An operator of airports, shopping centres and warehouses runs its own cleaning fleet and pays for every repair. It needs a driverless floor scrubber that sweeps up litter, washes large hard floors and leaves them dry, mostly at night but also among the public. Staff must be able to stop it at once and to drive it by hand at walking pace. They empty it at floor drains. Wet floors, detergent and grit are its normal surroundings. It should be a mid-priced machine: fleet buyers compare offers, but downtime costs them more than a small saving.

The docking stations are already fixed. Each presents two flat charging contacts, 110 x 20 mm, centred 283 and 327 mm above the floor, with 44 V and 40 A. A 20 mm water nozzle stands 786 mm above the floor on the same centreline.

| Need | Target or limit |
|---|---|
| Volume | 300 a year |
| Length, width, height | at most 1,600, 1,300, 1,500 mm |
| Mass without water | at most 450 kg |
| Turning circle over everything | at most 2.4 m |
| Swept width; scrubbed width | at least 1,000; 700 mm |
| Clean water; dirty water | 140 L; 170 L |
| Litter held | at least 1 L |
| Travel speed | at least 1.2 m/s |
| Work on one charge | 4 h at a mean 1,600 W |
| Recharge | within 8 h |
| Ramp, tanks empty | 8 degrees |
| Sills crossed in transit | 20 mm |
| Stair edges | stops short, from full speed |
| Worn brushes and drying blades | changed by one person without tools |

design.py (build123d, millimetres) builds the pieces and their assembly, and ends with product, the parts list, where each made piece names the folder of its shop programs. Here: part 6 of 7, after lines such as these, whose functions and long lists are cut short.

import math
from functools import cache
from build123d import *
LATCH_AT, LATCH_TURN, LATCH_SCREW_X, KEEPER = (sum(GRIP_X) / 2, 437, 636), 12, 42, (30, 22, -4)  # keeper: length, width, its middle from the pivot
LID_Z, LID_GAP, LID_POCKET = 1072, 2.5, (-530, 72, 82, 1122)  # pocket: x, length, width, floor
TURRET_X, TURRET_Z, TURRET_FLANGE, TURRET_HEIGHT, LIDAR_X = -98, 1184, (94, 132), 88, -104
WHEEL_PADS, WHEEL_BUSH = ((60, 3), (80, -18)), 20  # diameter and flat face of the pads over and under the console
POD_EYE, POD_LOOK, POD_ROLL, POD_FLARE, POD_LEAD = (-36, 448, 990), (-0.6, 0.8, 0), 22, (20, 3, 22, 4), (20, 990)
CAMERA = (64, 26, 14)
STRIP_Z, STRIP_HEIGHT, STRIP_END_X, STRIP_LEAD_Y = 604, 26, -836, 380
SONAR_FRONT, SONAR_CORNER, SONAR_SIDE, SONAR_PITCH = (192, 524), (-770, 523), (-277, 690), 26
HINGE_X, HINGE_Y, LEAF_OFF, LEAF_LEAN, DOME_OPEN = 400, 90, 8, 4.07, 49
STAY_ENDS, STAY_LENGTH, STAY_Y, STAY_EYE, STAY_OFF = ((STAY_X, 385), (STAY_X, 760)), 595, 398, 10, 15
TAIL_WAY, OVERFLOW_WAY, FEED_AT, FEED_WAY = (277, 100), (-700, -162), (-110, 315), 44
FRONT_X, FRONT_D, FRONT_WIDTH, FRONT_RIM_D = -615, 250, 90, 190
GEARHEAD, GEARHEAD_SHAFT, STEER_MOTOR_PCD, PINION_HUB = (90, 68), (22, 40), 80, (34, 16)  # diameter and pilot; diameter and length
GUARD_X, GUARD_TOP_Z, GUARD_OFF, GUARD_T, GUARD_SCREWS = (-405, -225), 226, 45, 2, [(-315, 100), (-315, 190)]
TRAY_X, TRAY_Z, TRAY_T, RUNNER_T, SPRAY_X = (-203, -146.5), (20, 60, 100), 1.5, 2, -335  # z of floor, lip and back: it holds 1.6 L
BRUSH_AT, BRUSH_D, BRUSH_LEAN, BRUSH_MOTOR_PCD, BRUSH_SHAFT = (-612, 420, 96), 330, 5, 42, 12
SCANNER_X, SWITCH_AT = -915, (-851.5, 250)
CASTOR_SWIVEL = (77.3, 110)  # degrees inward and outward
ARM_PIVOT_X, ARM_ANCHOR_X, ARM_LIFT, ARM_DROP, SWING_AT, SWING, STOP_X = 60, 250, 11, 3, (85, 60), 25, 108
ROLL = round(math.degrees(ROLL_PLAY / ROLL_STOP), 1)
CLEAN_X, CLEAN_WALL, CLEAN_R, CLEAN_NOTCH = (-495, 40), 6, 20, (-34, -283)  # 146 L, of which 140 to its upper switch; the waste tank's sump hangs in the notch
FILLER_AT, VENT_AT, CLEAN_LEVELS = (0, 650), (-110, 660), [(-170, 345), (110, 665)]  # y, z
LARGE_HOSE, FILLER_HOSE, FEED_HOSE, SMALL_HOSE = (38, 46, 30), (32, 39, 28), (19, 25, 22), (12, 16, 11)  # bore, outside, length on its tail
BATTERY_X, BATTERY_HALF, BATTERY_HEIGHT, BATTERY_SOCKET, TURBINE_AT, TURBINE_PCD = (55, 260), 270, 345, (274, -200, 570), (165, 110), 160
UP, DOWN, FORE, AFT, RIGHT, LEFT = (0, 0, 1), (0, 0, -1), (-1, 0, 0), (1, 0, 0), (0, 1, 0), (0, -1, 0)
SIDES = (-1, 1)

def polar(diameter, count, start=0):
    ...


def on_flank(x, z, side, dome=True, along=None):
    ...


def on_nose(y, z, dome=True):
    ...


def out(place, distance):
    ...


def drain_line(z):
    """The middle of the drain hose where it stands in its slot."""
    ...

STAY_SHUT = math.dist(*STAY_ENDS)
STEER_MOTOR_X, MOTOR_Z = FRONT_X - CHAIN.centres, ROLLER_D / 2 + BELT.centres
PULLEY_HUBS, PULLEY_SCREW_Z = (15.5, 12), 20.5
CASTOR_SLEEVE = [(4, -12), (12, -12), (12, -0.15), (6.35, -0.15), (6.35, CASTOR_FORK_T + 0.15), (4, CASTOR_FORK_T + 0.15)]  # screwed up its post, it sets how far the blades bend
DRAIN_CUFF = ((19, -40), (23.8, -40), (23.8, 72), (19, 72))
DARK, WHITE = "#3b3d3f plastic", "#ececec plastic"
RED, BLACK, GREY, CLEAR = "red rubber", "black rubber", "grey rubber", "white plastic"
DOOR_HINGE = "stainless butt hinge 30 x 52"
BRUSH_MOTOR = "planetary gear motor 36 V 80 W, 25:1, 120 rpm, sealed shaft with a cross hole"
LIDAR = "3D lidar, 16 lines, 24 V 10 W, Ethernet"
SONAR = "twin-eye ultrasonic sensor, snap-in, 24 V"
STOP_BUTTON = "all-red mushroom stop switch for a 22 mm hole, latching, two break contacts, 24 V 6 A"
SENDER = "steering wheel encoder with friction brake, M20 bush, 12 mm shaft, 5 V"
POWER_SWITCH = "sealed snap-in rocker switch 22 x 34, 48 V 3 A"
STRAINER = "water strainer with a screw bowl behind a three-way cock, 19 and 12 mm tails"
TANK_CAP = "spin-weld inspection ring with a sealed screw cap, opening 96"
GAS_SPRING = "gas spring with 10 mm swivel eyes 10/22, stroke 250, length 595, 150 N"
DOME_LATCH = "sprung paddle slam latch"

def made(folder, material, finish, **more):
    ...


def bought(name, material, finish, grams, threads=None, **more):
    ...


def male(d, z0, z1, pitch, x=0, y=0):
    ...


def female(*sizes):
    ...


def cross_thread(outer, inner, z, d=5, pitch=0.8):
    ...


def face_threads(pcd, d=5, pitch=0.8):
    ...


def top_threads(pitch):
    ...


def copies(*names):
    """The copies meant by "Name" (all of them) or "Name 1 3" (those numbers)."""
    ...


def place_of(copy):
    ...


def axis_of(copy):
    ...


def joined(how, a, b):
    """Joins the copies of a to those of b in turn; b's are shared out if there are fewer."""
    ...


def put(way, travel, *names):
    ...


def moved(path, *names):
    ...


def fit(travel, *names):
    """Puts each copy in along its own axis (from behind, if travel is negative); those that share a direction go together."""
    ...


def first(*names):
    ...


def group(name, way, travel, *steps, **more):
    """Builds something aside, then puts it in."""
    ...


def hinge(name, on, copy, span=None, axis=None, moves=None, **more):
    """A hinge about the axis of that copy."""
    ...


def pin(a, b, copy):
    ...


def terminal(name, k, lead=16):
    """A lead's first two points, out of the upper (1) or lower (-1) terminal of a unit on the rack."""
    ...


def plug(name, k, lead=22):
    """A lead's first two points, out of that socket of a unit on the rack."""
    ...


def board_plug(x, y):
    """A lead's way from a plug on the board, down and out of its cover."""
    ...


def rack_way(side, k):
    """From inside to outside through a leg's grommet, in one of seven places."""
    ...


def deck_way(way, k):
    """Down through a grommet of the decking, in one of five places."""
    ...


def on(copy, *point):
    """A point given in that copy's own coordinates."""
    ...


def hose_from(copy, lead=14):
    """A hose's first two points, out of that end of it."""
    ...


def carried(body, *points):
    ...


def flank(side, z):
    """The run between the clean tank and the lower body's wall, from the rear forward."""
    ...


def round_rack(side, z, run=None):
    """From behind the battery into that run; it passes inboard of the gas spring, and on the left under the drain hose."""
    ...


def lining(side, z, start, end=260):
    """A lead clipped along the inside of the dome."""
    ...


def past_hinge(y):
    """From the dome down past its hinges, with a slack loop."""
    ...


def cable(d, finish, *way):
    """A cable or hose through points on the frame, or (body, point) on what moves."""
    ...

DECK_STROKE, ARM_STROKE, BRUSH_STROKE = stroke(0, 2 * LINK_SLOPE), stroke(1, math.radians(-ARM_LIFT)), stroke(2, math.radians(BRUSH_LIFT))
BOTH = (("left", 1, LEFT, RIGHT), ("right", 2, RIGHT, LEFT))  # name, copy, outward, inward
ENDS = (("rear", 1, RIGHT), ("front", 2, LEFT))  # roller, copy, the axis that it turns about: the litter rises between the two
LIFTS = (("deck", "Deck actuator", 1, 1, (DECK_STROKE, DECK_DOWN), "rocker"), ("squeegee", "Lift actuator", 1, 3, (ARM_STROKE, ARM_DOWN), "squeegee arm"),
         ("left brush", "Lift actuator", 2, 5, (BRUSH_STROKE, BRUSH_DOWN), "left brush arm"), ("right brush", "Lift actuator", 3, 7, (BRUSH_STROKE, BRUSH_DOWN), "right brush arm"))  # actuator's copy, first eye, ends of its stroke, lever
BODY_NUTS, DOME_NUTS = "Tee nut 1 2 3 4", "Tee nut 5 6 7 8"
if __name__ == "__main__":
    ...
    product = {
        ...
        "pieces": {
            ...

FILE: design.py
            "Motor pulley": bought("timing pulley HTD 5M, 18 teeth, 15 mm belt, bore 12 with keyway", "aluminium", "aluminium", 35, [cross_thread(PULLEY_HUBS[1], 6, PULLEY_SCREW_Z)]),
            "Pulley screw": {"bought": "ISO4026 M5x6"},
            "Belt": bought("timing belt HTD 5M, 15 wide, 405 long", "rubber", "black rubber", 22, flexible=True),
            "Guard post": bought("hexagon standoff M5 x 45, male and female", "stainless steel", "steel", 19, [male(5, -6, 0, 0.8), female(5, GUARD_OFF - 11, GUARD_OFF, 0.8)]),
            "Belt guard": made("belt_guard", "stainless steel 304", "#303133 paint"),
            "Guard end": made("guard_end", "stainless steel 304", "#303133 paint"),
            "Skirt": made("skirt", "rubber NR", "#3a3b3d rubber"),
            "Guard screw": {"bought": "ISO7380 M5x10"},
            "Door": made("door", "stainless steel 430", "#303133 paint"),
            "Door hinge": bought(DOOR_HINGE, "stainless steel", "#303133 paint", 15),
            "Door hinge leaf": bought(DOOR_HINGE, "stainless steel", "#303133 paint", 15),
            "Door screw": {"bought": "ISO7380 M4x6"},
            "Door magnet": bought("sealed pot magnet 16 x 7 with M5 stud, 60 N", "stainless steel", "steel", 11, [male(5, -8, 0, 0.8)]),
            "Litter tray": made("litter_tray", "stainless steel 304", "#303133 paint"),
            "Tray end": made("tray_end", "stainless steel 304", "#303133 paint"),
            "Tray handle": made("tray_handle", "stainless steel 304", "#303133 paint"),
            # Side brushes
            "Left brush arm": made("left_brush_arm", "stainless steel 304", "stainless steel"),
            "Right brush arm": made("right_brush_arm", "stainless steel 304", "stainless steel"),
            "Brush motor": bought(BRUSH_MOTOR, "aluminium and steel", "black paint", 1570, face_threads(BRUSH_MOTOR_PCD)),
            "Brush motor shaft": bought(BRUSH_MOTOR, "steel", "steel", 130),
            "Brush motor screw": {"bought": "ISO4762 M5x12"},
            "Brush hub": made("brush_hub", "stainless steel 304", "stainless steel"),
            "Hub pin": bought("spring pin ISO8752 4 x 24", "stainless steel", "steel", 1.5),
            "Side brush": bought("side brush 330, hexagon drive 24", "PA6", "#2e2f30 plastic", 520),
            "Brush knob": bought("star knob 40 with M8 x 20 stud", "PA6", "black plastic", 27, [male(8, -20, 0, 1.25)]),
            # Bumper
            "Bumper bar": made("bumper_bar", "mild steel S235", "#434446 paint"),
            "Bumper plate": made("bumper_plate", "mild steel S235", "#434446 paint"),
            "Bumper plug": bought("rubber plug for a 34 x 2 tube", "rubber EPDM", "#434446 rubber", 15),
            "Sill": made("sill", "HDPE", DARK),
            "Sill screw": {"bought": "TAPPING 4.8x19"},
            "Bumper post": made("bumper_post", "aluminium 6061-T6", "black paint"),
            "Post screw": {"bought": "ISO4762 M8x20"},
            "Rubber mount": bought("bonded bobbin mount 30 x 40, waisted, 10 N/mm in shear, M8 male and female", "steel and NR", "black paint", 60, [male(8, 40, 58, 1.25), female(8, 0, 11, 1.25)]),
            "Mount screw": {"bought": "ISO4762 M8x14"},
            "Scanner": bought("2D lidar, 270 degrees, 24 V 4 W, Ethernet", "aluminium and PC", "black plastic", 250, top_threads(40)),
            "Drop sensor": bought("laser time-of-flight drop sensor 24 V 1 W, range 2 m, tested switching output", "ABS", "black plastic", 70, top_threads(24)),
            "Bumper switch": bought("limit switch with an adjustable spring rod, 2 mm to trip, 2 NC, 24 V 3 A", "zinc", "black paint", 110, top_threads(24)),
            "Sensor screw": {"bought": "ISO4762 M5x12"},
            # Squeegee
            "Arm base": made("arm_base", "mild steel S235", "zinc steel"),
            "Arm cheek": made("arm_cheek", "mild steel S235", "zinc steel"),
            "Arm lever": made("arm_lever", "mild steel S235", "zinc steel"),
            "Swing stop": {"bought": "ISO4762 M10x12"},
            "Swing link": made("swing_link", "mild steel S235", "zinc steel"),
            "Swing bush": bought("flanged bronze-backed PTFE bush 20 x 23 x 21.5", "bronze", "bronze", 23),
            "Swing pin": made("swing_pin", "stainless steel 304", "stainless steel"),
            "Swing washer": bought("large washer ISO7093 M10", "stainless steel", "steel", 12),
            "Swing bolt": {"bought": "ISO4017 M10x40"},
            "Yoke": made("yoke", "mild steel S235", "zinc steel"),
            "Roll block": made("roll_block", "mild steel S235", "zinc steel"),
            "Roll lug": made("roll_lug", "mild steel S235", "zinc steel"),
            "Roll stop": {"bought": "ISO4762 M8x25"},
            "Carrier": made("carrier", "mild steel S235", "zinc steel"),
            "Pitch screw": {"bought": "ISO4026 M6x20"},
            "Pitch nut": {"bought": "ISO4032 M6"},
            "Beam top": made("beam_top", "stainless steel 304", "stainless steel"),
            "Rear wall": made("rear_wall", "stainless steel 304", "stainless steel"),
            "Front wall": made("front_wall", "stainless steel 304", "stainless steel"),
            "Rear blade": made("rear_blade", "rubber NR", "#3a3b3d rubber"),
            "Front blade": made("front_blade", "rubber NR", "#3a3b3d rubber"),
            "Rear band": made("rear_band", "stainless steel 304", "stainless steel"),
            "Front band": made("front_band", "stainless steel 304", "stainless steel"),
            "Blade screw": bought("knurled thumb screw DIN653 M4 x 10", "stainless steel", "steel", 6, [male(4, -10, 0, 0.7)]),
            "Blade pin": bought("grooved pin ISO8740 4 x 8", "stainless steel", "steel", 0.8),
            "Band post": made("band_post", "stainless steel 304", "stainless steel"),
            "Band latch": bought("weld-on toggle latch with a spring hook, 400 N", "stainless steel", "steel", 38),
            "Spigot": made("spigot", "stainless steel 304", "stainless steel"),
            "Hose cuff": bought("cuff for a 38 mm suction hose", "TPE", "black rubber", 35),
            "Squeegee knob": bought("star knob 40 with M8 x 16 stud", "PA6", "black plastic", 25, [male(8, -16, 0, 1.25)]),
            "End roller": bought("guide roller 94 x 24, bore 10", "polyurethane", "#a0a1a3 plastic", 170),
            "Roller pin": bought("shoulder screw ISO7379 10 x 30, M8, with locking patch", "stainless steel", "steel", 31, [male(8, -43, -30, 1.25)]),
            "Castor sleeve": made("castor_sleeve", "brass C360", "brass", threads=[female(8, CASTOR_SLEEVE[0][1], CASTOR_SLEEVE[-1][1], 1.25)]),
            "Castor fork": made("castor_fork", "stainless steel 304", "stainless steel"),
            "Castor bolt": {"bought": "ISO4017 M8x50"},
            "Castor washer": bought("large washer ISO7093 M8", "stainless steel", "steel", 6),
            "Wing nut": {"bought": "DIN315 M8"},
            "Castor wheel": bought("castor wheel 80 x 24, bore 8", "polyurethane", "#a0a1a3 plastic", 110),
            "Castor axle": {"bought": "ISO4762 M8x45"},
            "Castor nut": {"bought": "ISO7040 M8"},
            # Tanks, vacuum and electrics
            "Clean tank": made("clean_tank", "HDPE", "#dfe3e2 plastic"),
            "Waste tank": made("waste_tank", "HDPE", "#55585b plastic"),
            "Hose elbow": bought("spin-weld tank elbow for a 38 mm hose", "HDPE", "black plastic", 60),
            "Drain tail": bought("spin-weld tank connector for a 38 mm hose", "HDPE", "black plastic", 32),
            "Filler tail": bought("spin-weld tank connector for a 32 mm hose, with a non-return flap", "HDPE", "black plastic", 24),
            "Feed tail": bought("spin-weld tank connector for a 19 mm hose", "HDPE", "black plastic", 8),
            "Small tail": bought("spin-weld tank connector for a 12 mm hose", "HDPE", "black plastic", 4),
            "Large hose end": bought("end of a 38 mm hose with a worm-drive clip", "rubber EPDM", "black rubber", 40),
            "Filler hose end": bought("end of a 32 mm hose with a worm-drive clip", "rubber EPDM", "black rubber", 32),
            "Feed hose end": bought("end of a 19 mm hose with a worm-drive clip", "rubber EPDM", "grey rubber", 14),
            "Small hose end": bought("end of a 12 mm hose with a spring clip", "rubber EPDM", "grey rubber", 4),
            "Cap ring": bought(TANK_CAP, "HDPE", "black plastic", 35),
            "Tank cap": bought(TANK_CAP, "HDPE", "black plastic", 45),
            "Tank grommet": bought("grommet, bore 16, for a 22 hole in a 9 wall", "rubber EPDM", "black rubber", 4),
            "Level switch": bought("push-in side float switch 24 V 0.5 A, its float swings to one side and acts 12 mm off the axis", "PP", "white plastic", 20),
            "Litter basket": bought("open strainer basket 130 x 90, 6 mm slots, to snap on a 38 mm tank inlet", "PP", "black plastic", 95),
            "Float valve": bought("ball float shut-off with a demister pad, in a splash cage 70 x 95", "PP", "white plastic", 70),
            "Lid seal": bought("push-on sponge edge seal, 10 high, 1.1 m ring", "foam", "black rubber", 100),
            "Tank strap": bought("lashing strap 40 mm with end plates and a cam buckle", "polyester webbing", "black fabric", 190, flexible=True),
            "Strap screw": {"bought": "TAPPING 4.2x13"},
            "Front rack": made("front_rack", "mild steel S235", "black paint"),
            "Drip tray": made("drip_tray", "stainless steel 304", "stainless steel"),
            "Drip tray screw": {"bought": "ISO7380 M5x8"},
            "Funnel": made("funnel", "PA12", "black plastic"),
            "Funnel screw": {"bought": "TAPPING 4.2x13"},
            "Rack grommet": bought("grommet, bore 30, for a 36 hole in a 6 wall", "rubber EPDM", "black rubber", 5),
            "Rear rack": made("rear_rack", "mild steel S235", "black paint"),
            "Rack screw": {"bought": "ISO4762 M6x12"},
            "Contactor": bought("main contactor 48 V 200 A, 24 V coil, with terminal boots", "PBT and copper", "black plastic", 650),
            "Steering fuse": bought("covered fuse holder with a 25 A fuse, 58 V", "PA6 and copper", "black plastic", 50),
            "Stop relay": bought("force-guided relay, 24 V coil, two 20 A contacts", "PBT and copper", "grey plastic", 130),
            "Safety relay": bought("programmable two-channel safety relay 24 V, ten inputs, three safe outputs", "PA6", "yellow plastic", 300),
            "Isolator": bought("battery isolator switch 48 V 200 A, with terminal boots", "PA6 and copper", "red plastic", 220),
            "Main fuse": bought("covered fuse block 58 V: 125 A to the drives, 60 A from the dock, 20 A to the converter", "PA6 and copper", "red plastic", 260),
            "Fuse box": bought("blade fuse box, 8 ways and a minus bar, 58 V", "PA6", "black plastic", 200),
            "Traction controller": bought("brushless motor controller 36 V 100 A with brake output and a safe forward-inhibit input, CAN", "aluminium", "aluminium", 1700),
            "Steering controller": bought("controller for a brushless motor, 36 V 20 A, with encoder input, CAN", "aluminium", "aluminium", 450),
            "Charge relay": bought("voltage-sensing charge relay 48 V 60 A, open until it meets the dock", "PBT and copper", "black plastic", 240),
            "Computer": bought("fanless driving computer 24 V 60 W with inertial unit, Ethernet, USB, CAN and 4G", "aluminium", "black paint", 2300),
            "Solution valve": bought("water solenoid valve 24 V 8 W, IP67, 12 mm tails", "PA6", "grey plastic", 180),
            "Strainer": bought(STRAINER, "PP", "white plastic", 280),
            "Pump": bought("sealed diaphragm pump 24 V 40 W, 5 L/min", "PP and steel", "black plastic", 900),
            "Cock lever": bought(STRAINER, "PP", "black plastic", 8),
            "Water screw": {"bought": "ISO4762 M5x8"},
            "Cleaning controller": bought("cleaning motor controller 36 V: 3 x 30 A, 2 x 6 A and 4 reversing 24 V 5 A outputs, CAN", "aluminium", "aluminium", 1600),
            "Converter": bought("DC converter 36 V to 24 V 20 A with an enable input", "aluminium", "aluminium", 750),
            "Unit screw": {"bought": "ISO4762 M5x8"},
            "Board": made("board", "FR4", "green"),
            "Board post": bought("hexagon standoff M3 x 10, male and female", "brass", "brass", 2, [male(3, -6, 0, 0.5), female(3, 3.4, 10, 0.5)]),
            "Board screw": {"bought": "ISO4762 M3x6"},
            "Board cover": made("board_cover", "PA12", "grey plastic"),
            "Board cover screw": {"bought": "ISO4762 M5x8"},
            "Battery": bought("LiFePO4 battery 36 V 200 Ah with management system, protection, thermistors, a 150 A fuse and a shrouded socket", "steel case", "#27476e paint", 70000),
            "Battery plug": bought("keyed two-pole battery plug 48 V 175 A", "PC and copper", "grey plastic", 160),
            "Battery screw": {"bought": "ISO4762 M6x10"},
            "Turbine": bought("three-stage vacuum turbine 36 V 650 W, 17 kPa", "steel and PA6", "steel", 3200),
            "Turbine screw": {"bought": "ISO4762 M5x10"},
            # Lower body and its covers
            "Lower body": made("lower_body", "HDPE", DARK),
            "Wide washer": bought("large washer ISO7093 M6", "stainless steel", "steel", 3),
            "Body screw": {"bought": "ISO4762 M6x16"},
            "Hatch": made("hatch", "HDPE", DARK),
            "Hatch stud": bought("double push-in rubber stud for 8 mm holes", "rubber EPDM", "black rubber", 2),
            "Hatch seal": bought("push-on sponge edge seal, 3.5 high, 1 m ring", "foam", "black rubber", 30),
            "Left cover": made("left_cover", "ABS", DARK),
            "Right cover": made("right_cover", "ABS", DARK),
            "Cover screw": {"bought": "ISO7380 M6x12"},
            "Fascia": made("fascia", "ABS", "#2a2c2e plastic"),
            "Fascia seal": bought("self-adhesive EPDM foam strip 20 x 20", "foam", "black rubber", 70),
            "Fascia bracket": made("fascia_bracket", "mild steel S235", "black paint"),
            "Bracket screw": {"bought": "ISO4762 M6x12"},
            "Fascia screw": {"bought": "ISO7380 M5x10"},
            "Recess": made("recess", "ABS", "#2a2c2e plastic"),
            "Dock camera": bought("docking marker reader 16 mm, 5 V", "ABS", "black plastic", 8),
            "Dock sensor": bought("infrared dock transceiver 36 mm, 24 V", "PC", "black plastic", 25),
            "Light strip": bought("opal LED strip 24 V 12 W, 26 wide, self-adhesive", "silicone", "white plastic", 80),
            "Front sonar": bought(SONAR, "ABS", "#3b3d40 plastic", 30),
            "Contact": made("contact", "brass C360", "brass"),
            "Contact block": made("contact_block", "acetal (POM)", "black plastic"),
            "Contact sleeve": made("contact_sleeve", "brass C360", "brass"),
            "Cable lug": bought("tube cable lug 10 mm2, M5", "copper, tinned", "tin", 3),
            "Contact washer": {"bought": "ISO7089 M5"},
            "Spring washer": bought("spring lock washer M5, DIN 127 B, 5.1 x 9.2 x 1.2", "stainless steel", "steel", 0.4),
            "Contact screw": {"bought": "ISO4762 M5x25"},
            "Contact bracket": made("contact_bracket", "mild steel S235", "black paint"),
            "Block screw": {"bought": "TAPPING 4.2x19"},
            "Power switch": bought(POWER_SWITCH, "PA6", "black plastic", 10),
            "Power rocker": bought(POWER_SWITCH, "PA6", "white plastic", 2),
            # Dome
            "Dome": made("dome", "HDPE", WHITE),
            "Hinge leaf": bought("butt hinge 60 x 76", "zinc", "black paint", 55),
            "Hinge screw": {"bought": "ISO7380 M6x12"},
            "Tee nut": bought("knurled press-in tee nut M6 x 7.5 for plastics, flange 16", "stainless steel", "steel", 3, [female(6, -7.5, 1.5, 1)]),
            "Stay foot": made("stay_foot", "mild steel S235", "zinc steel"),
            "Stay bracket": made("stay_bracket", "mild steel S235", "zinc steel"),
            "Stay screw": {"bought": "ISO7380 M6x10"},
            "Stay bracket screw": {"bought": "ISO7380 M6x16"},
            "Stay rod": bought(GAS_SPRING, "steel C35", "chrome", 205),
            "Stay tube": bought(GAS_SPRING, "mild steel S235", "black paint", 240),
            "Stay pin": made("stay_pin", "stainless steel 304", "stainless steel"),
            "Stay washer": bought("large washer ISO7093 M6", "stainless steel", "steel", 3),
            "Stay bolt": {"bought": "ISO4762 M6x30"},
            "Latch case": bought(DOME_LATCH, "zinc", "black paint", 40),
            "Latch paddle": bought(DOME_LATCH, "zinc", "dark grey paint", 70),
            "Latch screw": {"bought": "TAPPING 4.2x13"},
            "Keeper": bought("flanged press-in strike 30 x 22", "stainless steel", "steel", 12),
            "Lid": made("lid", "HDPE", WHITE),
            "Left panel": made("left_panel", "ABS", WHITE),
            "Right panel": made("right_panel", "ABS", WHITE),
            "Panel screw": {"bought": "TAPPING 4.2x13"},
            "Left pod": made("left_pod", "ABS", WHITE),
            "Right pod": made("right_pod", "ABS", WHITE),
            "Side sonar": bought(SONAR, "ABS", WHITE, 30),
            "Camera": bought("depth camera 64 x 26 x 14, USB, 5 V 2 W", "aluminium and glass", "black plastic", 45),
            "Front pod": made("front_pod", "ABS", WHITE),
            "Fill flap": made("fill_flap", "rubber EPDM", "#e6e6e6 rubber"),
            "Fill spout": bought("moulded hose elbow, bore 32, 75 degrees, with a worm-drive clip", "rubber EPDM", "black rubber", 50),
            "Pod washer": bought("mudguard washer 4.5 x 24 x 1.5", "stainless steel", "steel", 5),
            "Pod screw": {"bought": "TAPPING 4.2x9.5"},
            "Handle": made("handle", "aluminium 6063-T6", "black paint"),
            "Handle sleeve": bought("compression limiter for M6, 9 x 8.5", "stainless steel", "steel", 2),
            "Handle washer": bought("large washer ISO7093 M6", "stainless steel", "steel", 3),
            "Handle screw": {"bought": "ISO4762 M6x20"},
            "Hose clip": made("hose_clip", "PA12", WHITE),
            "Clip screw": {"bought": "TAPPING 4.2x13"},
            "Drain cuff": bought("soft pinch cuff for a 38 mm drain hose", "rubber EPDM", "#2a2c2e rubber", 85),
            "Drain plug": bought("expanding drain plug for a 38 mm bore", "rubber EPDM", "#2a2c2e rubber", 45),
            # Console
            "Console": made("console", "ABS", WHITE),
            "Console screw": {"bought": "TAPPING 4.2x13"},
            "Turret": made("turret", "ABS", WHITE),
            "Turret plate": made("turret_plate", "mild steel S235", "zinc steel"),
            "Turret screw": {"bought": "ISO7380 M4x12"},
            "Lidar": bought(LIDAR, "aluminium and PC", "#1f3c70 plastic", 620, [female(6, 0, 9, 1)]),
            "Lidar cap": bought(LIDAR, "aluminium", "#e2e3e5 paint", 220),
            "Lidar screw": {"bought": "ISO4762 M6x12"},
            "Screen": bought("touch screen 10.1 inch, 24 V 8 W, taped bezel", "glass and aluminium", "black plastic", 750),
            "Stop body": bought(STOP_BUTTON, "PA6", "#d92f2c plastic", 40, [male(22, -14, 0, 1.5)]),
            "Stop head": bought(STOP_BUTTON, "PA6", "#d92f2c plastic", 14),
            "Stop nut": bought("panel nut M22 x 1.5", "PA6", "grey plastic", 4, [female(22, 0, 5, 1.5)]),
            "Push button": bought("panel push button 19 mm, 24 V 2 A", "stainless steel", "black paint", 22, [male(19, -14, 0, 1)]),
            "Button nut": bought("panel nut M19 x 1", "brass", "steel", 3, [female(19, 0, 3, 1)]),
            "Toggle": bought("sealed toggle switch 12 mm, forward - off - reverse, sprung to off, 24 V 5 A", "brass and rubber", "black plastic", 20, [male(12, -12, 0, 0.75)]),
            "Toggle nut": bought("panel nut M12 x 0.75", "brass", "steel", 1, [female(12, 0, 2.5, 0.75)]),
            "Wheel sender": bought(SENDER, "zinc", "steel", 160, [male(WHEEL_BUSH, -4, 9, 1)]),
            "Sender shaft": bought(SENDER, "stainless steel", "steel", 65),
            "Upper pad": made("upper_pad", "PA12", WHITE),
            "Lower pad": made("lower_pad", "PA12", WHITE),
            "Sender nut": bought("panel nut M20 x 1", "brass", "steel", 10, [female(WHEEL_BUSH, 0, 5, 1)]),
            "Hand wheel": made("hand_wheel", "aluminium 6061-T6", "black paint"),
            "Hand wheel screw": {"bought": "ISO4026 M5x12"},
            "Crank handle": bought("cylindrical handle 26 x 76 with M8 stud", "aluminium", "aluminium", 100, [male(8, -14, 0, 1.25)]),
        },
        "bodies": {
            "frame": copies("Decking"),
            "steering": copies("Steering shaft", "Fork crown", "Fork leg", "Taper cone", "Steering key", "Sprocket hub", "Steering sprocket", "Slotted nut", "Encoder ring", "Encoder set screw", "Reducer case", "Wheel stator", "Parking brake", "Wheel encoder", "Drive screw",
                               "Lead bush", "Lead guard", "Lead guard screw"),
            "brake lever": copies("Brake lever"),
            "steering motor": copies("Steering motor shaft", "Motor sprocket", "Sprocket screw"),
            "front wheel": copies("Reducer output", "Front rim", "Front tyre", "Rim screw"),
            "wheel rotor": copies("Reducer sun", "Wheel rotor"),
            **{f"{side} wheel": copies(f"Wheel core {k}", f"Rear tyre {k}", f"Hub cap {k}", f"Wheel bearing outer {2 * k - 1} {2 * k}") for side, k, _, _ in BOTH},
            "rocker": copies("Link 1 2", "Rocker bar", "Rocker lever", "Bush 1 2 3 4"),
            **{f"{side} deck link": copies(f"Link {k + 2}", f"Bush {2 * k + 3} {2 * k + 4}") for side, k, _, _ in BOTH},
            "deck": copies("Hood", "Side plate", "Side strip", "Tray runner", "Deck lug", "Weld nut", "Spray bar", "Spray plug", "Spray elbow", "Small hose end 7", "Idler plate", "Idler dowel", "Idler knob", "Roller housing", "Roller housing screw",
                           "Roller bearing outer", "Roller seal", "Idler cap", "Roller motor", "Roller motor screw", "Belt", "Guard post", "Belt guard", "Guard end", "Guard screw", "Door hinge", "Door screw", "Door magnet", "Pivot screw 2 4 6 8"),
            **{f"{side} door": copies(f"Door {k}", f"Skirt {k}", f"Door hinge leaf {2 * k - 1} {2 * k}") for side, k, _, _ in BOTH},
            "tray": copies("Litter tray", "Tray end", "Tray handle"),
            **{f"{end} roller": copies(f"Roller {k}", f"Drive stub {k}", f"Idler stub {k}", f"Roller bearing inner {k} {k + 2}", f"Pulley key {k}", f"Roller pulley {k}", f"Pulley screw {k}") for end, k, _ in ENDS},
            **{f"{end} roller motor": copies(f"Roller motor shaft {k}", f"Motor pulley {k}", f"Pulley screw {k + 2}") for end, k, _ in ENDS},
            **{f"{name} actuator": copies(f"{piece} {k}", f"Eye bolt {eye}", f"Eye nut {eye}") for name, piece, k, eye, _, _ in LIFTS},
            **{f"{name} rod": copies(f"{piece} rod {k}", f"Eye bolt {eye + 1}", f"Eye nut {eye + 1}") for name, piece, k, eye, _, _ in LIFTS},
            **{f"{side} brush arm": copies(f"{side.title()} brush arm", f"Brush motor {k}", f"Bush {2 * k + 9} {2 * k + 10}") + copies("Brush motor screw")[4 * k - 4:4 * k] for side, k, _, _ in BOTH},
            **{f"{side} brush": copies(f"Brush motor shaft {k}", f"Brush hub {k}", f"Hub pin {k}", f"Side brush {k}", f"Brush knob {k}") for side, k, _, _ in BOTH},
            "squeegee arm": copies("Arm base", "Arm cheek", "Arm lever", "Swing stop", "Bush 9 10", "Swing pin 1 3", "Swing washer 1 3", "Swing bolt 1 3"),
            **{f"{side} swing link": copies(f"Swing link {k}", f"Swing bush {2 * k - 1} {2 * k}") for side, k, _, _ in BOTH},
            "yoke": copies("Yoke", "Roll block", "Swing bush 5", "Swing pin 2 4", "Swing washer 2 4", "Swing bolt 2 4"),
            "squeegee": copies("Carrier", "Roll lug", "Roll stop", "Swing pin 5", "Swing washer 5", "Swing bolt 5", "Pitch screw", "Pitch nut", "Beam top", "Rear wall", "Front wall", "Rear blade", "Front blade", "Rear band", "Front band",
                               "Blade screw", "Blade pin", "Band post", "Band latch", "Spigot", "Hose cuff", "Squeegee knob", "Roller pin", "Castor bolt", "Castor sleeve", "Castor washer", "Wing nut"),
            **{f"{side} castor fork": copies(f"Castor fork {k}", f"Castor axle {k}", f"Castor nut {k}") for side, k, _, _ in BOTH},
            **{f"{side} castor": copies(f"Castor wheel {k}") for side, k, _, _ in BOTH},
            **{f"{side} end roller": copies(f"End roller {k}") for side, k, _, _ in BOTH},
            "hand wheel": copies("Sender shaft", "Hand wheel", "Hand wheel screw", "Crank handle"),
            "stop button": copies("Stop head"),
            "dome": copies("Dome", "Hinge leaf 3 4", "Hinge screw 5 6 7 8", DOME_NUTS, "Stay bracket", "Stay bracket screw", "Stay pin 3 4", "Stay washer 3 4 5 6 7 8", "Stay bolt 3 4", "Keeper", "Left panel", "Right panel", "Panel screw", "Left pod", "Right pod",
                           "Side sonar", "Camera", "Front pod", "Fill flap", "Fill spout", "Pod washer", "Pod screw", "Handle", "Handle sleeve", "Handle washer", "Handle screw", "Hose clip", "Clip screw", "Drain cuff", "Drain plug",
                           "Console", "Console screw", "Turret", "Turret plate", "Turret screw", "Lidar", "Lidar cap", "Wide washer 13", "Lidar screw", "Screen", "Stop body", "Stop nut", "Push button", "Button nut", "Toggle", "Toggle nut",
                           "Wheel sender", "Upper pad", "Lower pad", "Sender nut"),
            **{f"{side} strut {part}": copies(f"Stay {part} {k}") for side, k, _, _ in BOTH for part in ("rod", "tube")},
            "dome latch": copies("Latch paddle"),
            "cock": copies("Cock lever"),
            "power switch": copies("Power rocker"),
            "lid": copies("Lid"),
        },
        "joins": [
            *[join for piece in ("Rail", "Cross member", "Outrigger", "Steering seat", "Axle hanger", "Lug", "Anchor", "Brush hanger", "Tank stop") for join in joined("weld", piece, "Decking")],
            *[join for a, b in (
                ("Cross member", "Rail 1"), ("Cross member", "Rail 2"), ("Outrigger", "Rail"), ("Outrigger", "Axle hanger"), ("Axle hanger", "Axle tube"), ("Stub axle", "Axle hanger"), ("Pivot bar", "Brush hanger"), ("Level post", "Rail"),
                ("Steering shaft", "Fork crown"), ("Fork leg", "Fork crown"), ("Steering sprocket", "Sprocket hub"), ("Jack lug", "Steering bridge"), ("Link 1 2", "Rocker bar"), ("Rocker lever", "Rocker bar"),
                ("Side plate", "Hood"), ("Side strip", "Hood"), ("Tray runner", "Hood"), ("Tray runner", "Side plate"), ("Deck lug", "Hood"), ("Weld nut", "Side strip"), ("Spray bar", "Hood"), ("Spray elbow", "Spray bar"),
                ("Tray end", "Litter tray"), ("Tray handle", "Tray end 2"), ("Guard end", "Belt guard"), ("Door hinge leaf", "Door"), ("Bumper plate", "Bumper bar"),
                ("Arm cheek", "Arm base"), ("Arm lever", "Arm base"), ("Roll block", "Yoke"), ("Roll lug", "Carrier"), ("Band post", "Beam top"), ("Band latch", "Rear band"), ("Rear wall", "Beam top"), ("Front wall", "Beam top"), ("Spigot", "Beam top"),
            ) for join in joined("weld", a, b)],
            *[join for a, b in (
                ("Wheel bearing outer", "Wheel core"), ("Hub cap", "Wheel core"), ("Level buffer", "Level post"),
                ("Taper cup", "Steering housing"), ("Taper cone", "Steering shaft"), ("Shaft seal", "Steering housing"), ("Lead bush", "Steering shaft"), ("Hub pin", "Brush hub"),
                ("Bush 1 2 3 4 5 6 7 8", "Link"), ("Bush 9 10", "Arm cheek"), ("Bush 11 12", "Left brush arm"), ("Bush 13 14", "Right brush arm"), ("Swing bush 1 2 3 4", "Swing link"), ("Swing bush 5", "Roll block"), ("Blade pin", "Rear wall"),
                ("Roller seal", "Roller housing"), ("Idler cap", "Roller housing 3 4"), ("Idler dowel", "Side strip"),
                ("Roller bearing outer", "Roller housing"), ("Roller bearing inner 1 2", "Drive stub"), ("Roller bearing inner 3 4", "Idler stub"), ("Spray plug", "Spray bar"), ("Bumper plug", "Bumper bar"), ("Hose cuff", "Spigot"),
                ("Level switch 1 2", "Small grommet 3 4"), ("Level switch 3", "Tank grommet"), ("Lid seal", "Waste tank"), ("Drain plug", "Drain cuff"), ("Hatch stud", "Hatch"), ("Hatch stud", "Lower body"),
                ("Hatch seal", "Lower body"), (BODY_NUTS, "Lower body"), (DOME_NUTS, "Dome"), ("Keeper", "Dome"), ("Battery plug", "Battery"),
            ) for join in joined("press", a, b)],
            *[join for a, b in (("Front sonar", "Fascia"), ("Power switch", "Fascia"), ("Side sonar 1", "Left panel"), ("Side sonar 2", "Right panel"), ("Litter basket", "Hose elbow 1"), ("Float valve", "Hose elbow 2")) for join in joined("snap", a, b)],
            *[join for a, b in (
                ("Large hose end 1 2", "Hose elbow"), ("Large hose end 3", "Drain tail"), ("Large hose end 4 5", "Turbine"), ("Filler hose end 1", "Filler tail"), ("Filler hose end 2", "Funnel"), ("Fill spout", "Front pod"), ("Drain cuff", "Hose clip"), ("Band latch", "Band post"),
                ("Feed hose end 1", "Feed tail"), ("Feed hose end 2", "Strainer"), ("Small hose end 1", "Small tail"), ("Small hose end 2", "Strainer"), ("Small hose end 3 4", "Solution valve"), ("Small hose end 5 6", "Pump"), ("Small hose end 7", "Spray elbow"),
            ) for join in joined("clamp", a, b)],
            # spin welds
            *[join for a, b in (("Filler tail", "Clean tank"), ("Feed tail", "Clean tank"), ("Cap ring", "Clean tank"), ("Small tail", "Clean tank"), ("Hose elbow", "Waste tank"), ("Drain tail", "Waste tank")) for join in joined("weld", a, b)],
            *[join for a, b in (
                ("Skirt", "Door"), ("Tank pad", "Tank stop"), ("Rear tyre", "Wheel core"), ("Front tyre", "Front rim"), ("Recess", "Fascia"), ("Fascia seal", "Fascia"), ("Light strip", "Fascia"), ("Left pod", "Left panel"), ("Right pod", "Right panel"),
                ("Camera 1", "Left pod"), ("Camera 2", "Right pod"), ("Camera 3 4", "Front pod"), ("Fill flap", "Front pod"), ("Screen", "Console"), ("Dock sensor", "Fascia"), ("Dock camera", "Recess"),
            ) for join in joined("glue", a, b)],
            *joined("rests", "Clean tank", "Decking"), *joined("rests", "Waste tank", "Clean tank"), *joined("rests", "Waste tank", "Drip tray"),
        ],
        "joints": [
            hinge("steering", "frame", "Steering shaft-1", [-93, 93]),
            hinge("steering motor", "frame", "Steering motor shaft-1"),
            hinge("front wheel", "steering", "Front rim-1", axis=LEFT),
            hinge("wheel rotor", "steering", "Wheel rotor-1", axis=LEFT),
            hinge("brake lever", "steering", "Brake lever-1", [0, 10], DOWN, holds_by=["Brake lever-1", "Parking brake-1"]),
            *[hinge(f"{side} wheel", "frame", f"Wheel core-{k}", axis=LEFT) for side, k, _, _ in BOTH],
            *[hinge(f"{name} actuator", "frame", f"Eye bolt-{eye}", axis=RIGHT) for name, _, _, eye, _, _ in LIFTS],
            *[{"name": f"{name} lift", "type": "slide", "on": f"{name} actuator", "moves": f"{name} rod", "at": list(place_of(f"{piece}-{k}").position), "axis": axis_of(f"{piece}-{k}"), "range": sorted(travel)} for name, piece, k, _, travel, _ in LIFTS],
            hinge("rocker", "frame", "Bush-1", axis=RIGHT),
            hinge("deck", "rocker", "Bush-2", axis=RIGHT),

            *[hinge(f"{side} deck link", "frame", f"Bush-{2 * k + 3}", axis=RIGHT) for side, k, _, _ in BOTH],
            *[hinge(f"{end} roller", "deck", f"Roller-{k}", axis=axis) for end, k, axis in ENDS],
            *[hinge(f"{end} roller motor", "deck", f"Motor pulley-{k}", axis=axis) for end, k, axis in ENDS],
            *[hinge(f"{side} door", "deck", f"Door hinge leaf-{2 * k}", [0, 90], holds_by="hand") for side, k, _, _ in BOTH],
            {"name": "tray", "type": "slide", "on": "deck", "moves": "tray", "at": [sum(TRAY_X) / 2, 0, TRAY_Z[0]], "axis": list(RIGHT), "range": [0, 880], "comes_out": True, "after": {"right door": 90}, "holds_by": "hand"},
            *[hinge(f"{side} brush arm", "frame", f"Bush-{2 * k + 9}", axis=RIGHT) for side, k, _, _ in BOTH],
            *[hinge(f"{side} brush", f"{side} brush arm", f"Side brush-{k}") for side, k, _, _ in BOTH],
            hinge("squeegee arm", "frame", "Bush-9", axis=RIGHT),
            hinge("squeegee swing", "squeegee arm", "Swing bush-1", [-SWING, SWING], moves="left swing link", holds_by="load"),
            hinge("right swing link", "squeegee arm", "Swing bush-3"),
            hinge("yoke", "left swing link", "Swing bush-2"),
            hinge("squeegee roll", "yoke", "Swing bush-5", [-ROLL, ROLL], moves="squeegee", holds_by="load", after={"squeegee lift": round(0.7 * ARM_STROKE, 2)}),  # right up, the buffers level it
            *[hinge(f"{side} castor fork", "squeegee", f"Castor fork-{k}", [-CASTOR_SWIVEL[0], CASTOR_SWIVEL[1]], axis, holds_by="load") for (side, k, _, _), axis in zip(BOTH, (DOWN, UP))],
            *[hinge(f"{side} castor", f"{side} castor fork", f"Castor wheel-{k}", axis=LEFT) for side, k, _, _ in BOTH],
            *[hinge(f"{side} end roller", "squeegee", f"End roller-{k}") for side, k, _, _ in BOTH],
            hinge("dome latch", "frame", "Latch paddle-1", [0, LATCH_TURN], AFT, holds_by=["Latch paddle-1", "Latch case-1"]),
            hinge("dome", "frame", "Hinge leaf-3", [0, DOME_OPEN], after={"dome latch": LATCH_TURN}, holds_by=["Keeper-1", "Latch paddle-1"]),
            *[hinge(f"{side} strut rod", "frame", f"Stay pin-{k}", axis=RIGHT) for side, k, _, _ in BOTH],
            *[{"name": f"{side} strut", "type": "slide", "on": f"{side} strut rod", "moves": f"{side} strut tube", "at": list(place_of(f"Stay rod-{k}").position), "axis": axis_of(f"Stay rod-{k}"), "range": [0, round(STAY_LENGTH - STAY_SHUT)],
               "after": {"dome latch": LATCH_TURN}} for side, k, _, _ in BOTH],
            hinge("cock", "frame", "Cock lever-1", [0, 90], holds_by=["Cock lever-1", "Strainer-1"]),
            hinge("power switch", "frame", "Power rocker-1", [-10, 10], RIGHT, holds_by=["Power rocker-1", "Power switch-1"]),
            hinge("hand wheel", "dome", "Hand wheel-1", holds_by=["Sender shaft-1", "Wheel sender-1"]),
            {"name": "stop button", "type": "slide", "on": "dome", "moves": "stop button", "at": list(place_of("Stop head-1").position), "axis": axis_of("Stop head-1"), "range": [-5, 0], "holds_by": ["Stop head-1", "Stop body-1"]},
            {"name": "lid", "type": "slide", "on": "frame", "moves": "lid", "at": [LID_POCKET[0], 0, LID_Z], "axis": list(UP), "range": [0, 150], "loose": True},
        ],
        "stops": [
            *[{"joint": "squeegee swing", "at": s * SWING, "between": [f"Swing link-{k}", f"Swing stop-{k}"]} for s, k in zip(SIDES, (1, 2))],
            *[{"joint": "squeegee roll", "at": s * ROLL, "between": ["Roll stop-1", "Roll block-1"]} for s in SIDES],
            *[{"joint": f"{side} castor fork", "at": -CASTOR_SWIVEL[0], "between": [f"Castor axle-{k}", "Rear band-1"]} for side, k, _, _ in BOTH],
            *[{"joint": f"{side} castor fork", "at": CASTOR_SWIVEL[1], "between": [f"Castor wheel-{k}", f"End roller-{k}"]} for side, k, _, _ in BOTH],
        ],
        "loops": [
            *[pin(f"{name} rod", lever, f"Eye bolt-{eye + 1}") for name, _, _, eye, _, lever in LIFTS],
            *[pin(f"{side} deck link", "deck", f"Bush-{2 * k + 4}") for side, k, _, _ in BOTH],
            pin("right swing link", "yoke", "Swing bush-4"),
            *[pin(f"{side} strut tube", "dome", f"Stay pin-{k + 2}") for side, k, _, _ in BOTH],
        ],
        "couples": [
            {"follows": "steering motor", "drive": "steering", "between": ["Motor sprocket-1", "Steering sprocket-1"], "belt": "Steering chain-1"},
            {"follows": "wheel rotor", "drive": "front wheel", "ratio": 26, "between": ["Reducer sun-1", "Reducer output-1"], "unit": True},
            *[{"follows": f"{end} roller motor", "drive": f"{end} roller", "between": [f"Motor pulley-{k}", f"Roller pulley-{k}"], "belt": f"Belt-{k}"} for end, k, _ in ENDS],
        ],
        "drives": [
            {"joint": "front wheel", "by": ["Wheel stator-1", "Wheel rotor-1"], "rated": 68, "peak": 170, "speed": 690, "brake": True},
            {"joint": "steering", "by": ["Steering motor-1", "Steering motor shaft-1"], "rated": 80, "peak": 140, "speed": 90},
            *[{"joint": f"{end} roller", "by": [f"Roller motor-{k}", f"Roller motor shaft-{k}"], "rated": 5, "peak": 10, "speed": 5400} for end, k, _ in ENDS],
            *[{"joint": f"{side} brush", "by": [f"Brush motor-{k}", f"Brush motor shaft-{k}"], "rated": 5, "peak": 10, "speed": 720} for side, k, _, _ in BOTH],
            *[{"joint": f"{name} lift", "by": [f"{piece}-{k}", f"{piece} rod-{k}"], "rated": force, "peak": force, "speed": speed, "brake": True} for (name, piece, k, *_), force, speed in zip(LIFTS, (2200, 1500, 1500, 1500), (5, 4, 4, 4))],
        ],
        "rolls": {"along": list(FORE), "wheels": [["front wheel", "Front tyre-1"], ["left wheel", "Rear tyre-1"], ["right wheel", "Rear tyre-2"], ["left castor", "Castor wheel-1"], ["right castor", "Castor wheel-2"]], "driven_by": "front wheel"},
        "carries": [{"on": ["Clean tank-1"], "newtons": 1400}, {"on": ["Waste tank-1"], "newtons": 1700}],
        # Rails   36 V 200 Ah from the battery's own 150 A fuse, through its plug, the isolator and the fuse block: 20 A to the converter; 125 A through the contactor to the traction and cleaning controllers (25 mm2)
        #         36 V 25 A from the contactor, through the steering fuse, to the steering controller (2.5 mm2)
        #         minus from the battery to the traction controller, on to the steering and cleaning controllers, and from there to the converter; the 24 V leads are twin, and return by the fuse box's minus bar
        #         44 V 40 A from the dock's contacts, through the charge relay and a 60 A fuse (10 mm2); off the dock the contacts are dead
        #         24 V 20 A from the converter, which the power switch wakes, through the fuse box: computer, safety relay, board, screen and sensors; and on through the stop relay: actuators, pump and valve
        #         5 V from the computer's USB (cameras, marker reader), from the controllers (encoders) and from the board (its own logic, hand wheel)
        # Drives  wheel motor 25 A, 63 A peak, with its brake and encoder: traction controller, which caps travel at 1.2 m/s, three 6 mm2 leads and one signal cable through the steering shaft
        #         steering motor 6 A, 12 A peak, and steering encoder: steering controller
        #         roller motors 14 A each, turbine 18 A, brush motors 3 A each, actuators 4 A each: cleaning controller
        #         pump 2 A, solution valve, light strip and buzzer: the board's MOSFET outputs
        # Inputs  lidar, scanner, cameras, screen, marker reader and the sonars' bus: computer; level switches, buttons, hand wheel and toggle: board. By hand it drives at walking pace, only while the toggle is held
        #         stop button: safety relay, which drops the contactor and the stop relay, and with them all drives, pump and valve; the brake then closes
        #         bumper switches and drop sensors: safety relay, which has the traction controller brake and bars forward travel; the robot can still back off
        "cables": [
            # battery, isolator, fuses, contactor and controllers
            cable(10, RED, *[on("Battery plug-1", 0, 13, s) for s in (55, 90)], (285, -235, 385), *round_rack(-1, 330, 430), (-580, -395, 445), (-700, -398, 480), (-712, -398, 525), *terminal("Isolator", 1)[::-1]),
            cable(10, RED, *terminal("Isolator", -1), (-655, -380, 498), *terminal("Main fuse", -1)[::-1]),
            cable(10, RED, *terminal("Main fuse", 1), (-642, -385, 568), (-675, -400, 598), *terminal("Contactor", -1)[::-1]),
            cable(10, RED, *terminal("Contactor", 1, 12), (-735, -372, 640), (-760, -300, 610), (-740, -200, 560), *plug("Traction controller", 4, 30)[::-1]),
            cable(10, RED, *plug("Traction controller", 3, 30), (-670, -100, 560), (-680, 100, 570), *plug("Cleaning controller", 0, 30)[::-1]),
            cable(10, BLACK, *[on("Battery plug-1", 0, -13, s) for s in (55, 90)], (300, -220, 375), *round_rack(-1, 318, 417), (-600, -392, 425), (-715, -360, 460), (-760, -285, 490), (-730, -200, 520), *plug("Traction controller", 4, 30)[::-1]),
            cable(10, BLACK, *plug("Traction controller", 3, 30), (-650, -100, 540), (-665, 100, 550), *plug("Cleaning controller", 0, 30)[::-1]),
            cable(5, RED, *terminal("Contactor", 1, 12), (-662, -378, 646), *terminal("Steering fuse", 1)[::-1]),
            cable(5, RED, *terminal("Steering fuse", -1), (-660, -345, 572), (-725, -320, 566), (-742, -270, 540), (-690, -190, 470), *plug("Steering controller", 1)[::-1]),
            cable(5, BLACK, *plug("Traction controller", 2), (-625, -185, 460), *plug("Steering controller", 1)[::-1]),
            cable(7, RED, *terminal("Main fuse", 1), (-660, -362, 562), (-725, -340, 556), (-752, -280, 525), (-722, -150, 490), (-705, 130, 480), *plug("Converter", 0)[::-1]),
            cable(7, BLACK, *plug("Cleaning controller", 0, 30), (-690, 165, 525), (-690, 165, 460), *plug("Converter", 0, 30)[::-1]),
            cable(7, RED, *plug("Converter", 3), (-545, 130, 470), (-535, -150, 450), *rack_way(-1, 2), (-535, -345, 455), *terminal("Fuse box", -1)[::-1]),
            # 24 V, stop circuit, control and charging
            cable(5, RED, *terminal("Fuse box", 1), (-550, -372, 575), *terminal("Safety relay", -1)[::-1]),
            cable(7, RED, *terminal("Fuse box", 1), (-580, -366, 578), *terminal("Stop relay", -1)[::-1]),
            cable(6, RED, *terminal("Stop relay", 1), (-590, -375, 600), (-588, -356, 510), (-548, -345, 450), *rack_way(-1, 3)[::-1], (-550, -150, 470), (-600, 130, 510), *plug("Cleaning controller", 1)[::-1]),
            cable(5, BLACK, *terminal("Stop relay", 1), (-612, -378, 590), (-600, -362, 480), (-630, -355, 370), (-640, -342, 340), *board_plug(-20, -27)[::-1]),
            cable(4, BLACK, *terminal("Safety relay", 1, 12), (-582, -380, 640), *terminal("Stop relay", -1)[::-1]),
            cable(5, BLACK, *terminal("Safety relay", 1, 12), (-600, -384, 632), (-660, -396, 616), *terminal("Contactor", -1)[::-1]),
            cable(5, GREY, *terminal("Safety relay", -1), (-510, -372, 560), (-512, -335, 450), *rack_way(-1, 1)[::-1], (-525, -215, 470), *plug("Traction controller", 0)[::-1]),
            cable(5, RED, *terminal("Fuse box", -1), (-590, -356, 450), (-645, -352, 365), (-655, -340, 340), *board_plug(-32, 27)[::-1]),
            cable(6, RED, *terminal("Fuse box", 1), (-522, -350, 500), *rack_way(-1, 0)[::-1], (-515, -150, 440), (-518, 0, 490), (-520, 200, 425), *rack_way(1, 3), (-535, 350, 440), (-548, 388, 500), *plug("Computer", 0)[::-1]),
            cable(4, BLACK, *[on("Power switch-1", 0, 0, -s) for s in (22, 40)], *deck_way(4, 0)[::-1], (-880, 130, 390), (-760, 195, 430), *plug("Converter", 1)[::-1]),
            cable(5, GREY, *plug("Computer", 4), (-735, 360, 545), (-760, 290, 570), (-735, 205, 565), *plug("Cleaning controller", 0)[::-1]),
            cable(5, GREY, *plug("Cleaning controller", 1), (-640, 100, 585), (-630, -100, 580), *plug("Traction controller", 2)[::-1]),
            cable(5, GREY, *plug("Traction controller", 1), (-585, -190, 460), *plug("Steering controller", 0)[::-1]),
            cable(5, GREY, *plug("Steering controller", 0), (-555, -228, 390), *rack_way(-1, 4), (-545, -330, 350), (-560, -330, 338), *board_plug(44, 0)[::-1]),
            cable(5, GREY, (BATTERY_X[1] + 12, 200, 601), (295, 203, 598), *round_rack(1, 535), (-520, 395, 536), *plug("Computer", 1)[::-1]),
            cable(7, RED, *[on("Cable lug-1", s, 0, 3.2) for s in (21, 45)], (-900, -110, 410), (-770, -200, 410), *terminal("Charge relay", -1)[::-1]),
            cable(7, RED, *terminal("Charge relay", 1), (-735, -225, 480), (-752, -255, 540), (-745, -310, 580), (-715, -335, 580), (-655, -352, 578), *terminal("Main fuse", 1)[::-1]),
            cable(4, BLACK, *plug("Steering controller", 1), (-660, -208, 420), *terminal("Charge relay", 1)[::-1]),
            cable(7, BLACK, *[on("Cable lug-2", s, 0, 3.2) for s in (21, 35)], (-945, 72, 262), *deck_way(4, 2)[::-1], (-905, 20, 375), (-865, -150, 430), (-770, -170, 500), *plug("Traction controller", 4, 30)[::-1]),
            # traction and steering
            *[cable(5, finish, *plug("Traction controller", k), (FRONT_X + x, y - 70, 525), *[(FRONT_X + x, y, z) for z in (480, 455, 400)],
                    *carried("steering", *[(FRONT_X + u, v, z) for u, v, z in ((x, y, 290), (x, y, 274 - y), (x * spread, y + 13, 263), (x * spread, 36, 262), (x * spread, 52, 266), (x * spread, 74, 262), (x * spread, 104, 232), (x * spread, *end))]))
              for k, finish, x, y, spread, end in ((0, BLACK, 2.7, -2.7, 3, (108, 181)), (1, BLACK, -2.7, -2.7, 3, (108, 181)), (1, BLACK, -2.7, 2.7, 1, (108, 181)), (2, GREY, 2.7, 2.7, 3, (146, 173)))],
            cable(7, BLACK, *plug("Steering controller", 2), (-690, -180, 450), (-760, -110, 560), (STEER_MOTOR_X, -70, 595), (STEER_MOTOR_X, -GEARHEAD[0] / 2, 600)),
            cable(4, GREY, *plug("Steering controller", 1), (-600, -150, 440), (-590, -60, 455), (FRONT_X + 20, -20, 450)),
            # rollers, brushes, lifts and turbine
            *[cable(9, BLACK, *plug("Cleaning controller", 3), (-560, 0, 525 + 10 * k), (-540, -150, 440), *deck_way(0, k), (-515, -165 - 10 * k, 215),
                    *carried("deck", (-425, -180 - 12 * k, 165), *[on(f"Roller motor-{k + 1}", u, 28, s) for u, s in ((-35, 200), (0, 180), (0, 160))])) for k in (0, 1)],
            *[lead for s, k, name in ((-1, 1, "left"), (1, 2, "right")) for feed in [[*plug("Cleaning controller", 3), *([(-555, 0, 510)] if s < 0 else []), (-548, s * 160, 450)]] for lead in (
                cable(6, BLACK, *feed, *deck_way(k - 1, 2), (-552, s * 175, 228), (-560, s * 225, 220), (-585, s * 300, 222), *carried(f"{name} brush arm", *[on(f"Brush motor-{k}", 0, -s * y, 120) for y in (55, 27)])),
                cable(5, BLACK, *feed, *deck_way(k - 1, 3), (-560, s * 172, 230), (-572, s * 222, 224), (-585, s * 255, 250), *carried(f"{name} brush actuator", *[on(f"Lift actuator-{k + 1}", 0, y, 100) for y in (80, 57)])))],
            cable(5, BLACK, *plug("Cleaning controller", 2), (-550, 150, 450), *deck_way(1, 4), (-505, 130, 222), (-445, 100, 230), (-300, 70, 278), *carried("deck actuator", on("Deck actuator-1", 0, 42, 160), on("Deck actuator-1", 0, 40, 126))),
            cable(5, BLACK, *plug("Cleaning controller", 4), (-535, 215, 450), *rack_way(1, 5), (-512, 385, 420), *round_rack(1, 430)[::-1], (290, 200, 400), (281, 112, 350), (*TAIL_WAY, 315), (*TAIL_WAY, 288), (258, 85, 272), ("squeegee actuator", on("Lift actuator-1", 0, 59, 40))),
            cable(8, BLACK, *plug("Cleaning controller", 4), (-535, 210, 465), *rack_way(1, 1), (-510, 385, 445), *flank(1, 460)[::-1], (120, 365, 560), (160, 335, 670), (165, 260, 725), (165, 160, 725)),
            # the board's loads and switches
            *[cable(5, BLACK, *board_plug(-43, y), (-630, -345, 335), (-545, -335, 345), *rack_way(-1, 5 + k)[::-1], (-535, -130, 375), (-535, 110, 375), *deck_way(1, k), (-520, 180, 224), (-470, 235, 220), *way)
              for k, y, way in ((0, 9, [(-365, 262, 222), (-355, 270, 237)]), (1, -5, [(-400, 236, 222), (-195, 240, 222), (-160, 266, 228), (-155, 270, 245)]))],
            cable(4, BLACK, *board_plug(-43, -19), (-690, -335, 345), (-750, -310, 400), (-770, -150, 480), (-715, 0, 490), (-790, 280, 560), *[out(on_nose(STRIP_LEAD_Y, STRIP_Z, False), -s).position for s in (35, 5, 0)]),
            *[cable(4, GREY, on(f"Level switch-{k}", 0, 0, 16), *way, *rack_way(-1, 5), (-545, -335, 352), (-585, -335, 338), *board_plug(20, -27)[::-1])
              for k, way in ((1, [(-528, -178, 352)]), (2, [(-535, 100, 650), (-545, 0, 570), (-535, -170, 430)]))],
            cable(4, GREY, on("Level switch-3", 0, 0, 16), (107, -130, 985), (95, -220, 880), (87, -335, 720), (66, -378, 600), *flank(-1, 378), (-560, -365, 338), *board_plug(20, -27)[::-1]),
            # console; all that the dome carries is wired past its hinges
            cable(5, GREY, *carried("dome", *[on("Stop body-1", 0, 0, -s) for s in (42, 58)], (30, -215, 1088), (180, -200, 1010)), *past_hinge(-140), (322, -200, 400), *round_rack(-1, 340, 403), (-510, -398, 470), (-515, -396, 600), *terminal("Safety relay", 1, 12)[::-1]),
            *[cable(4, GREY, *carried("dome", *[on(a, 3, 0, -depth - s) for s in (0, 25)], *way, *[on(b, -3, 0, -s) for s in (55, 30)])) for a, depth, way, b in (
                ("Wheel sender-1", 48, [], "Toggle-1"), ("Toggle-1", 30, [(30, 90, 1148), (40, -90, 1148)], "Push button-1"), ("Push button-1", 30, [], "Push button-2"))],
            cable(6, GREY, *carried("dome", *[on("Push button-2", 3, 0, -s) for s in (30, 55)], (200, -190, 980)), *past_hinge(-150), (330, -205, 395), *round_rack(-1, 347, 391), (-570, -372, 338), *board_plug(10, 27)[::-1]),
            cable(7, BLACK, *carried("dome", on("Screen-1", 0, 60, -22), on("Screen-1", 0, 75, -45), (230, 170, 1000)), *past_hinge(196), *round_rack(1, 480, 565), (-530, 398, 560), *plug("Computer", 1)[::-1]),
            cable(6, BLACK, *carried("dome", on("Lidar-1", 32, 0, 0), on("Lidar-1", 28, 0, -25), (TURRET_X + 2, 0, TURRET_Z), (TURRET_X + 12, 15, 1158), (-30, 120, 1150), (60, 220, 1085), (210, 215, 1000)), *past_hinge(205), *round_rack(1, 489, 578),
                  (-540, 400, 570), *plug("Computer", 2)[::-1]),
            # cameras, sonars and the sensors under the nose
            *[cable(5, BLACK, *carried("dome", *[on(f"Camera-{k}", 0, 0, -d) for d in (CAMERA[2], 24)], *[out(on_flank(*POD_LEAD, s), h).position for h in (8, -20)], *way), *past_hinge(205 + 7 * k), *round_rack(1, 489 + 7 * k, 580 + 7 * k), (-560, 402, 575), *plug("Computer", 3)[::-1])
              for k, s, way in ((1, -1, [(100, -320, 1010), (260, -160, 1020), (285, 0, 1010), (285, 190, 900)]), (2, 1, [(110, 340, 970), (250, 260, 880)]))],
            *[cable(5, BLACK, *carried("dome", *[on(f"Camera-{k}", 0, 0, -d) for d in (CAMERA[2], 26)], *way), *lining(1, z, -870), *past_hinge(205 + 7 * k), *round_rack(1, 489 + 7 * k, 580 + 7 * k), (-560, 402, 580), *plug("Computer", 4)[::-1])
              for k, z, way in ((3, 840, [(-825, 70, 925), (-860, 200, 860)]), (4, 830, [(-865, 70, 880), (-875, 200, 840)]))],
            cable(4, BLACK, on("Dock camera-1", 0, 0, 16), on("Dock camera-1", 12, 0, 32), (-860, 140, 575), (-770, 335, 530), (-725, 374, 525), *plug("Computer", 4)[::-1]),
            *[cable(4, GREY, *[on(a, SONAR_PITCH / 2, 0, -s) for s in (18, 40)], way, *[on(b, -SONAR_PITCH / 2, 0, -s) for s in (40, 18)]) for a, way, b in (
                ("Front sonar-3", (-860, -320, 520), "Front sonar-1"), ("Front sonar-1", (-890, 0, 440), "Front sonar-2"), ("Front sonar-2", (-860, 320, 520), "Front sonar-4"))],
            cable(4, GREY, *[on("Front sonar-4", SONAR_PITCH / 2, 0, -s) for s in (18, 60)], (-735, 372, 515), *plug("Computer", 3, 30)[::-1]),
            *[cable(4, GREY, *carried("dome", *[on(f"Side sonar-{k}", SONAR_PITCH / 2, 0, -d) for d in (18, 30)], (-245, s * 436, 740)), *lining(s, z, -40, 150), *carried("dome", *way),
                    *past_hinge(233 + 6 * k), *round_rack(1, 517 + 6 * k, 608 + 6 * k), (-560, 402, 590), *plug("Computer", 3)[::-1])
              for k, s, z, way in ((1, -1, 870, [(230, -290, 960), (290, -130, 990), (300, 0, 980), (295, 200, 880)]), (2, 1, 815, [(270, 320, 800)]))],
            cable(4, GREY, *[on("Dock sensor-1", 0, 0, -s) for s in (22, 45)], (-860, 200, 440), (-750, 370, 490), *plug("Computer", 3)[::-1]),
            cable(6, BLACK, on("Scanner-1", 0, 30, -40), (SCANNER_X + 2, 45, 256), *deck_way(4, 4)[::-1], (-885, 110, 375), (-800, 300, 450), (-700, 390, 495), *plug("Computer", 2)[::-1]),
            *[cable(5, GREY, on(copy, 10, 0, -45), (-815, s * y, 238), *deck_way(2 + (s > 0), k)[::-1], *way, (-765, -350, 470), (-730, -377, 555), (-690, -402, 580), (-600, -398, 590), *terminal("Safety relay", -1)[::-1])
              for n, s, way in ((1, -1, [(-795, -290, 380)]), (2, 1, [(-850, 180, 380), (-860, -150, 385)])) for copy, y, k in ((f"Bumper switch-{n}", 250, 2), (f"Drop sensor-{n}", 285, 0))],
            # clean water: from the funnel into the tank, whose air leaves by a snorkel and an overflow loop; from its floor through cock, strainer, valve and pump to the spray bar
            cable(FILLER_HOSE[1], BLACK, *hose_from("Filler hose end-2", 30), *hose_from("Filler hose end-1", 30)[::-1]),
            cable(8, CLEAR, on("Small tail-1", 0, 0, -CLEAN_WALL), (-468, VENT_AT[0], 666), (-458, VENT_AT[0], 686)),
            cable(SMALL_HOSE[1], CLEAR, *hose_from("Small hose end-1"), (-740, -110, 665), (-800, -112, 680), (-830, -140, 712), (-830, -180, 670), (-790, -185, 560), (-735, -168, 430), *[(*OVERFLOW_WAY, z) for z in (335, 310, 270)]),
            cable(FEED_HOSE[1], CLEAR, on("Feed hose end-1", 0, 0, 0), (-96, FEED_AT[1], 234), (-55, FEED_AT[1], 219), *hose_from("Feed hose end-2", 30)[::-1]),
            cable(SMALL_HOSE[1], CLEAR, *hose_from("Small hose end-2"), (260, 268, 222), (215, 218, 222), (40, 222, 220), (-35, 252, 225), *hose_from("Small hose end-3", 25)[::-1]),
            cable(SMALL_HOSE[1], CLEAR, on("Small hose end-4", 0, 0, 0), on("Small hose end-5", 0, 0, 0)),
            cable(SMALL_HOSE[1], CLEAR, *hose_from("Small hose end-6"), (-421, 278, 262), (-444, 303, 252), (-448, 334, 236), (-434, 360, 218), (-409, 378, 201), *carried("deck", *hose_from("Small hose end-7", 30)[::-1])),
            # dirty water and air: from the squeegee through the basket into the tank; round the baffle, past the float valve, through the turbine and out under the tail; 1 m of drain hose hangs in a loop from the sump
            cable(LARGE_HOSE[1], BLACK, *carried("squeegee", *[on("Hose cuff-1", 0, 0, s) for s in (28, 60)]), (330, -10, 300), (322, -30, 620), (285, -70, 850), (150, -110, 1040), (20, -130, 1100), *hose_from("Large hose end-1", 40)[::-1]),
            cable(LARGE_HOSE[1], GREY, *hose_from("Large hose end-2", 40), (30, 130, 1100), (135, 115, 1040), *hose_from("Large hose end-4", 50)[::-1]),
            cable(LARGE_HOSE[1], GREY, *hose_from("Large hose end-5"), (318, 152, 745), (322, 135, 640), (324, 130, 400), (324, 130, 235)),
            cable(LARGE_HOSE[1], "#2a2c2e rubber", *hose_from("Large hose end-3", 40), *[(163.5 + x, -338, 490 + z) for x, z in polar(301, 8, 180)[:5]], (314, -342, 640), *carried("dome", drain_line(740), on("Drain cuff-1", 0, 0, DRAIN_CUFF[0][1]))),
        ],
        "order": [  # screws that go into metal or into a plain nut take medium thread-locker; knobs and wing nuts stay dry
            *first("Decking"), *put(DOWN, 80, "Rail"), *put(DOWN, 80, "Cross member"), *put(DOWN, 80, "Outrigger"), *put(DOWN, 30, "Steering seat"),
            *put(DOWN, 100, "Lug", "Anchor", "Brush hanger", "Level post"), *put(DOWN, 200, "Axle hanger"), *put(DOWN, 80, "Axle tube"), *fit(80, "Stub axle"), *fit(110, "Pivot bar"), *put(UP, 20, "Tank stop"), *fit(-15, "Tank pad"), *fit(25, "Level buffer"), *fit(15, "Deck grommet", "Small grommet 1 2"),
            *group("valve", DOWN, 60, first("Solution valve"), fit(15, "Small hose end 3 4")), *group("pump", DOWN, 60, first("Pump"), fit(15, "Small hose end 5 6")),
            *group("strainer", DOWN, 60, first("Strainer", "Cock lever"), fit(25, "Feed hose end 2", "Small hose end 2")), *fit(150, "Water screw 1 3 4 5 6"), *moved([[0, 0, -30], [0, 40, 0], [0, 0, -120]], "Water screw 2"),
            *group("steering block", UP, 30, first("Steering housing"), put(DOWN, 50, "Taper cone 1", "Taper cup 1"), put(DOWN, 20, "Shaft seal"), put(UP, 30, "Taper cone 2", "Taper cup 2")), *fit(35, "Housing screw"),
            *group("drive unit", DOWN, 230, first("Fork crown"), put(DOWN, 30, "Fork leg"), put(UP, 30, "Steering shaft"), fit(-15, "Lead bush 1"), put(LEFT, 40, "Lead guard"), fit(20, "Lead guard screw"),
                   put(RIGHT, 120, "Reducer case", "Reducer output", "Reducer sun", "Wheel stator", "Wheel rotor", "Parking brake", "Brake lever", "Wheel encoder"), fit(110, "Drive screw"),
                   group("front wheel", LEFT, 110, first("Front rim"), put(LEFT, 100, "Front tyre")), fit(30, "Rim screw")),
            *fit(15, "Steering key"), *group("sprocket", UP, 100, first("Sprocket hub"), put(UP, 20, "Steering sprocket")), *put(UP, 70, "Slotted nut"),
            *group("steering drive", UP, 180, first("Steering bridge"), put(UP, 20, "Jack lug"), put(DOWN, 20, "Motor plate"), fit(20, "Take-up washer", "Take-up screw"), put(UP, 60, "Steering motor", "Steering motor shaft"),
                   fit(20, "Steering motor screw"), put(DOWN, 30, "Motor sprocket"), fit(15, "Sprocket screw"), fit(40, "Jack nut", "Jack bolt")),
            *fit(20, "Bridge screw"), {"put": copies("Steering chain"), "in_place": "threaded"}, *put(UP, 40, "Steering encoder", "Encoder ring"), *fit(20, "Encoder screw", "Encoder set screw"), *fit(-15, "Lead bush 2"),
